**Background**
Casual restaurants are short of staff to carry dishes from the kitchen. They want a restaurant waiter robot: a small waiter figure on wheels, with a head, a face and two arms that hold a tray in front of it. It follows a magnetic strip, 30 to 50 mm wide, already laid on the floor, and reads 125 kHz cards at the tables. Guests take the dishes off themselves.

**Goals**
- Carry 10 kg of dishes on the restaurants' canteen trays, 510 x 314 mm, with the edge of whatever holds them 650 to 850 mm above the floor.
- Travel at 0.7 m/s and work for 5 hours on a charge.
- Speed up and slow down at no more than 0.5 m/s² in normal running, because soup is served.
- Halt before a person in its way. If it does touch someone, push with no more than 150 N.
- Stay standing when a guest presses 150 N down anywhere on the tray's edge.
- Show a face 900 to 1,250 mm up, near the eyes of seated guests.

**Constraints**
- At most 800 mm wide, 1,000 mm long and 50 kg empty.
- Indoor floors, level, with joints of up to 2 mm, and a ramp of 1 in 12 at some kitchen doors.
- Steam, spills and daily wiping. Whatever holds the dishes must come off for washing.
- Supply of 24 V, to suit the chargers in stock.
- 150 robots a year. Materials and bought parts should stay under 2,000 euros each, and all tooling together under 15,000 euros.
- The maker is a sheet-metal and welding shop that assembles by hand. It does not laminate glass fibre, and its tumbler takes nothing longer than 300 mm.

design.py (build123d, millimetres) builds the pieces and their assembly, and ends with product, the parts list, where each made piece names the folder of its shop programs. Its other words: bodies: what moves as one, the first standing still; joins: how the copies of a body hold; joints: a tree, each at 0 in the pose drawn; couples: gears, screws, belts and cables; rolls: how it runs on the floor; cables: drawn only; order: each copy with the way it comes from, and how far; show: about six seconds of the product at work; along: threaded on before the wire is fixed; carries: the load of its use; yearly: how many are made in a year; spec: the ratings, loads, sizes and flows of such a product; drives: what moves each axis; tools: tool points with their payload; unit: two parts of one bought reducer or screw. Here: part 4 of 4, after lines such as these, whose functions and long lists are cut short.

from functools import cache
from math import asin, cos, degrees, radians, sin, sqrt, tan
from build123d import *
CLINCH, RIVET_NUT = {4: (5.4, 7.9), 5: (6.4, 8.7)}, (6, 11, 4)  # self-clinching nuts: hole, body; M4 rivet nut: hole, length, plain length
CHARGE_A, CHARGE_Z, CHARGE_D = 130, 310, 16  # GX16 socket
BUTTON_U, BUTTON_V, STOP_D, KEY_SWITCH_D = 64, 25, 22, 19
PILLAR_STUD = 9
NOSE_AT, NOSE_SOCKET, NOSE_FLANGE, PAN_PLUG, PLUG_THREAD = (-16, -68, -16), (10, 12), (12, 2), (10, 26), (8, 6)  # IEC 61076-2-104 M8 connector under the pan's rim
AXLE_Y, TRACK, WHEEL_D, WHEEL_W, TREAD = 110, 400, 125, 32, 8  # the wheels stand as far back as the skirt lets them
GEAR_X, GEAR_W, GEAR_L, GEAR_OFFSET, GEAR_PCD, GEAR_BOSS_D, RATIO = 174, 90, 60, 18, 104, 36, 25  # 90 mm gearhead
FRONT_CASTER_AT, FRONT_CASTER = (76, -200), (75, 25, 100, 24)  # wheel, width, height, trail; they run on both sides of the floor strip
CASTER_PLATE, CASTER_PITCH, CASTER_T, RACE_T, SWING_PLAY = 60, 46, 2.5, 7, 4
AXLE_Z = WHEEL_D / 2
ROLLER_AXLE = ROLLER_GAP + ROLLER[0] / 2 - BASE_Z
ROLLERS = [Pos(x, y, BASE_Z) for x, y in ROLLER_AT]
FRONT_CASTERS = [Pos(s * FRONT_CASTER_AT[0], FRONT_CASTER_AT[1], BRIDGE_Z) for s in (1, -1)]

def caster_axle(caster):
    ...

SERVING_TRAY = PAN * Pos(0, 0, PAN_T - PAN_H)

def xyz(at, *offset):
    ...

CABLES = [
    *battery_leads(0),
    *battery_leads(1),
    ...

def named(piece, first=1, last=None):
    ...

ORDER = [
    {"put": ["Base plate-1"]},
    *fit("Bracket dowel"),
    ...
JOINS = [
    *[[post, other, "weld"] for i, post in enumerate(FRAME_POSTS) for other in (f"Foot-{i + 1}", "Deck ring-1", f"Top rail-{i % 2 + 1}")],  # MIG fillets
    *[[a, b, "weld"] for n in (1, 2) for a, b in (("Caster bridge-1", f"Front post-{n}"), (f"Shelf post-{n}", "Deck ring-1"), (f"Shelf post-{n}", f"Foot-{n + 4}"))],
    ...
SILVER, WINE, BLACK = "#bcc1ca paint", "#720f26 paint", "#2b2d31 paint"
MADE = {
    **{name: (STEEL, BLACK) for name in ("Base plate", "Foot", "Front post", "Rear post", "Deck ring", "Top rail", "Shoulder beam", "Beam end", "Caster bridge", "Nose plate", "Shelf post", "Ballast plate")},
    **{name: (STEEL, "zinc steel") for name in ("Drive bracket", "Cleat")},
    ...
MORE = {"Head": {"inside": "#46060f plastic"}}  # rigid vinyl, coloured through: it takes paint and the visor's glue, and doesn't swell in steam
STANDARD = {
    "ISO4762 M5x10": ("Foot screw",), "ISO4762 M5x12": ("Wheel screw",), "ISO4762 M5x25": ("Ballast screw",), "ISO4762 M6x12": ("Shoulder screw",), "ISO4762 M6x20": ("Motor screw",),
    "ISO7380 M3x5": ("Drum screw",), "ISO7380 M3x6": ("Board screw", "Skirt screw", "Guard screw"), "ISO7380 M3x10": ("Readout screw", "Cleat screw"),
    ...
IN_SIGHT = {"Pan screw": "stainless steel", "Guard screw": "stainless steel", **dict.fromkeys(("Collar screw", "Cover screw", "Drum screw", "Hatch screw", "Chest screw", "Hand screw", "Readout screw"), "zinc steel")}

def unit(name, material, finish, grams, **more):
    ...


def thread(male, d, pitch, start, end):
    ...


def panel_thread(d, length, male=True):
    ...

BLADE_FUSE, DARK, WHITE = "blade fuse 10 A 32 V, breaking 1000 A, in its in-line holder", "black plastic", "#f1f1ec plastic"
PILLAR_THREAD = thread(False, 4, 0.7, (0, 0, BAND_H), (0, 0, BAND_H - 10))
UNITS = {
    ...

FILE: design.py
    "Hand socket": unit("M8 4-pin keyed panel socket, IP67, 3 A", "brass", "chrome", 6, threads=[thread(False, PLUG_THREAD[0], 1, (0, 0, NOSE_FLANGE[1]), (0, 0, NOSE_FLANGE[1] - PLUG_THREAD[1] - 2))]),
    "Pan plug": unit("M8 4-pin keyed cable plug, IP67, 3 A", "PA6", DARK, 5, threads=panel_thread(*PLUG_THREAD)),
    "Wrist plug": unit("JST SM 6-way keyed in-line plug, 3 A", "PA6", DARK, 3),
    "Battery": unit("sealed lead-acid battery 12 V 22 Ah, 181 x 77 x 167", "ABS", "#33363b plastic", 6000),
    "Battery strap": unit("battery carrying strap with handle, 25 mm webbing", "fabric", "black fabric", 35),
    "Battery pad": unit("self-adhesive firm sponge strip 12 x 3, cut to length", "foam", "black rubber", 0.4), "Battery spacer": unit("self-adhesive firm sponge strip 14 x 15, cut to length", "foam", "black rubber", 0.8),
    "Battery socket": unit("keyed 2-pole battery socket with ears, 30 A", "PA6", "#d9a514 plastic", 9), "Battery plug": unit("keyed 2-pole battery plug, shrouded contacts, 30 A", "PA6", "#d9a514 plastic", 8),
    "Terminal boot": unit("insulating boot for an M5 battery terminal", "silicone", "black rubber", 1),
    "Rivet nut": unit("blind rivet nut M4, knurled, flush head", "steel", "zinc steel", 1.3, threads=[thread(False, 4, 0.7, (0, 0, -RIVET_NUT[2]), (0, 0, -RIVET_NUT[1]))]),
    "Card reader": unit("RFID card reader module 125 kHz, 5 V, serial", "FR4", "#1d4f9c plastic", 14), "Voice module": unit("speech recognition and player module, 5 V, 3 W", "FR4", "#1d4f9c plastic", 16),
    "Ranger": unit("ultrasonic sensor module HC-SR04, 5 V, 0.02 to 4 m", "FR4", DARK, 9), "Speaker": unit("loudspeaker 53 mm, 4 ohm, 3 W", "steel", BLACK, 45), "Microphone": unit("electret microphone 9.7 x 5", "aluminium", "aluminium", 1),
    "Eye LED matrix": unit("LED dot matrix 8 x 8, 60 mm, red, common cathode", "PC", "#a3121b plastic", 24),
    "Power plug": unit("JST VH 2-way keyed socket with plug, 10 A", "PA6", WHITE, 1.5), "Signal plug": unit("JST XH 4-way keyed socket with plug, 3 A", "PA6", WHITE, 0.8), "Bus plug": unit("JST XH 6-way keyed socket with plug, 3 A", "PA6", WHITE, 1),
    "Supply plug": unit("XT30 2-pole keyed socket with plug, 15 A", "PA6", "#d9a514 plastic", 2),
    "Charger plug": unit("Molex Micro-Fit 3.0 3-way latching socket with plug, 5 A", "PA6", DARK, 1.8), "Switch plug": unit("Molex Micro-Fit 3.0 2-way latching socket with plug, 5 A", "PA6", DARK, 1.3),
    "Loop plug": unit("JST XH 2-way keyed socket with plug, 3 A", "PA6", WHITE, 0.5), "Arm plug": unit("JST XH 5-way keyed socket with plug, 3 A", "PA6", WHITE, 0.9),
    "Fuse holder": unit(BLADE_FUSE, "PA6", DARK, 14), "Fuse": unit(BLADE_FUSE, "PA6", "red plastic", 2),
    "Stop button": unit("emergency stop switch 22 mm, latching, normally closed, 24 V 5 A", "PA6", "#c4161c plastic", 42, threads=panel_thread(STOP_D, 16)),
    "Stop button nut": unit("panel nut M22 x 1", "PA6", DARK, 2, threads=panel_thread(STOP_D, 4, False)),
    "Key switch": unit("key switch 19 mm, 24 V 10 A", "zinc", "chrome", 38, threads=panel_thread(KEY_SWITCH_D, 16)),
    "Key switch nut": unit("panel nut M19 x 1", "brass", "chrome", 3, threads=panel_thread(KEY_SWITCH_D, 3, False)),
    "Charging socket": unit("GX16 3-pin panel socket, 7 A", "zinc", "chrome", 12, threads=panel_thread(CHARGE_D, 11)),
    "Socket nut": unit("panel nut M16 x 1", "brass", "chrome", 3, threads=panel_thread(CHARGE_D, 3, False)),
    "Keypad": unit("self-adhesive keypad 3 x 4, I2C, 5 V", "PET", "#30343c plastic", 10), "Readout": unit("four-digit red readout module, I2C, 5 V", "ABS", "#4a0d12 plastic", 20),
    "Touch button": unit("capacitive touch button 16 mm, 5 V", "aluminium", "aluminium", 6),
    "Pillar": unit("hexagon pillar M4 x 30, male and female", "brass", "brass", 10, threads=[thread(True, 4, 0.7, (0, 0, 0), (0, 0, -PILLAR_STUD)), PILLAR_THREAD]),
    "Rear pillar": unit("hexagon pillar M4 x 30, female", "brass", "brass", 9, threads=[PILLAR_THREAD]),
    "Beam grommet": unit("grommet 20 x 16", "rubber", "black rubber", 1.2), "Panel grommet": unit("grommet 14 x 10", "rubber", "black rubber", 0.8),
    "Serving tray": unit("canteen serving tray 510 x 314", "PP", "#4e3334 plastic", 380, prop=True), "Dish": unit("four-compartment dinner plate", "melamine", WHITE, 360, prop=True),
    "Soup cup": unit("china soup cup 126 mm", "porcelain", WHITE, 270, prop=True), "Cup lid": unit("china lid for a soup cup", "porcelain", WHITE, 140, prop=True),
}
WHEELS = ((1, "left", 1), (2, "right", -1))
CASTER_NAMES = [f"{side} front" for _, side, _ in WHEELS]
ROLLER_NAMES = [f"{side} anti-tip roller" for side in ("middle", "left", "right")]

product = {
    "name": "Restaurant waiter robot",
    "yearly": 150,
    "pieces": {
        **{name: {"folder": name.lower().replace(" ", "_"), "material": material, "finish": finish, **MORE.get(name, {})} for name, (material, finish) in MADE.items()},
        **{name: {"bought": size, **({"finish": IN_SIGHT[name]} if name in IN_SIGHT else {})} for size, names in STANDARD.items() for name in names},
        **UNITS,
    },
    "bodies": {
        "chassis": ["Base plate-1"],
        **{f"{side} wheel": [f"{part}-{n}" for part in ("Wheel hub", "Tyre", "Wheel washer", "Wheel screw", "Gearhead shaft", "Gearhead key")] for n, side, _ in WHEELS},
        **{f"{side} rotor": [f"Rotor-{n}", f"Gearhead pinion-{n}"] for n, side, _ in WHEELS},
        **{name: [f"Roller-{n}"] for n, name in enumerate(ROLLER_NAMES, 1)},
        **{f"{name} {body}": [f"Caster {part}-{n}"] for n, name in enumerate(CASTER_NAMES, 1) for body, part in (("fork", "fork"), ("roller", "wheel"))},
    },
    "joins": JOINS,
    "joints": [
        *[{"name": f"{side} wheel", "type": "hinge", "on": "chassis", "moves": f"{side} wheel", "at": [s * TRACK / 2, AXLE_Y, AXLE_Z], "axis": [1, 0, 0]} for _, side, s in WHEELS],
        *[{"name": f"{side} rotor", "type": "hinge", "on": "chassis", "moves": f"{side} rotor", "at": [s * (GEAR_X - GEAR_L), AXLE_Y, AXLE_Z + GEAR_OFFSET], "axis": [1, 0, 0]} for _, side, s in WHEELS],
        *[{"name": name, "type": "hinge", "on": "chassis", "moves": name, "at": xyz(at, 0, 0, ROLLER_AXLE), "axis": [1, 0, 0]} for name, at in zip(ROLLER_NAMES, ROLLERS)],
        *[joint for name, at in zip(CASTER_NAMES, FRONT_CASTERS) for joint in (
            {"name": f"{name} swivel", "type": "hinge", "on": "chassis", "moves": f"{name} fork", "at": xyz(at, 0, 0, -RACE_T), "axis": [0, 0, 1]},
            {"name": f"{name} caster", "type": "hinge", "on": f"{name} fork", "moves": f"{name} roller", "at": xyz(at, *caster_axle(FRONT_CASTER)), "axis": [1, 0, 0]})],
    ],
    "couples": [{"follows": f"{side} rotor", "drive": f"{side} wheel", "ratio": RATIO, "between": [f"Gearhead pinion-{n}", f"Gearhead shaft-{n}"], "unit": True} for n, side, _ in WHEELS],
    # 40 W at 3000 rpm through 25:1 at 85 % gives 2.7 N m and 0.79 m/s: 86 N of pull, and 125 N at 3.5 A. Loaded, it needs 61 N on a ramp of 1 in 12 and 108 N at a 2 mm edge.
    "drives": [{"joint": f"{side} wheel", "by": [f"Motor-{n}", f"Rotor-{n}"], "rated": 2.7, "peak": 3.9, "speed": 720, "brake": False} for n, side, _ in WHEELS],
    # Empty, 43 N m hold it from rocking back, against 18 at a start up that ramp. Loaded, the pan's front rim takes about 275 N on the anti-tip rollers, and a corner 190 N.
    "rolls": {"along": [0, -1, 0], "wheels": [["left wheel", "Tyre-1"], ["right wheel", "Tyre-2"], *[[f"{name} caster", wheel] for name, wheel in zip(CASTER_NAMES, named("Caster wheel", 1, 2))]]},
    "tools": [{"on": "Pan-1", "at": xyz(SERVING_TRAY), "payload_kg": 10}],
    "carries": [{"on": ["Pan-1"], "newtons": 100}],
    "cables": CABLES,
    "order": ORDER,
    "show": [{"light": True, "seconds": 0.5}, {"move": {"roll": 700}, "seconds": 2.5}, {"light": True, "seconds": 1}, {"move": {f"{name} swivel": 180 for name in CASTER_NAMES}, "seconds": 0.6}, {"move": {"roll": 0}, "seconds": 2}],
    "spec": {"grams": 48000, "size": [707, 923, 1184], "volts": 24, "watts": 70, "run_hours": 5},
}
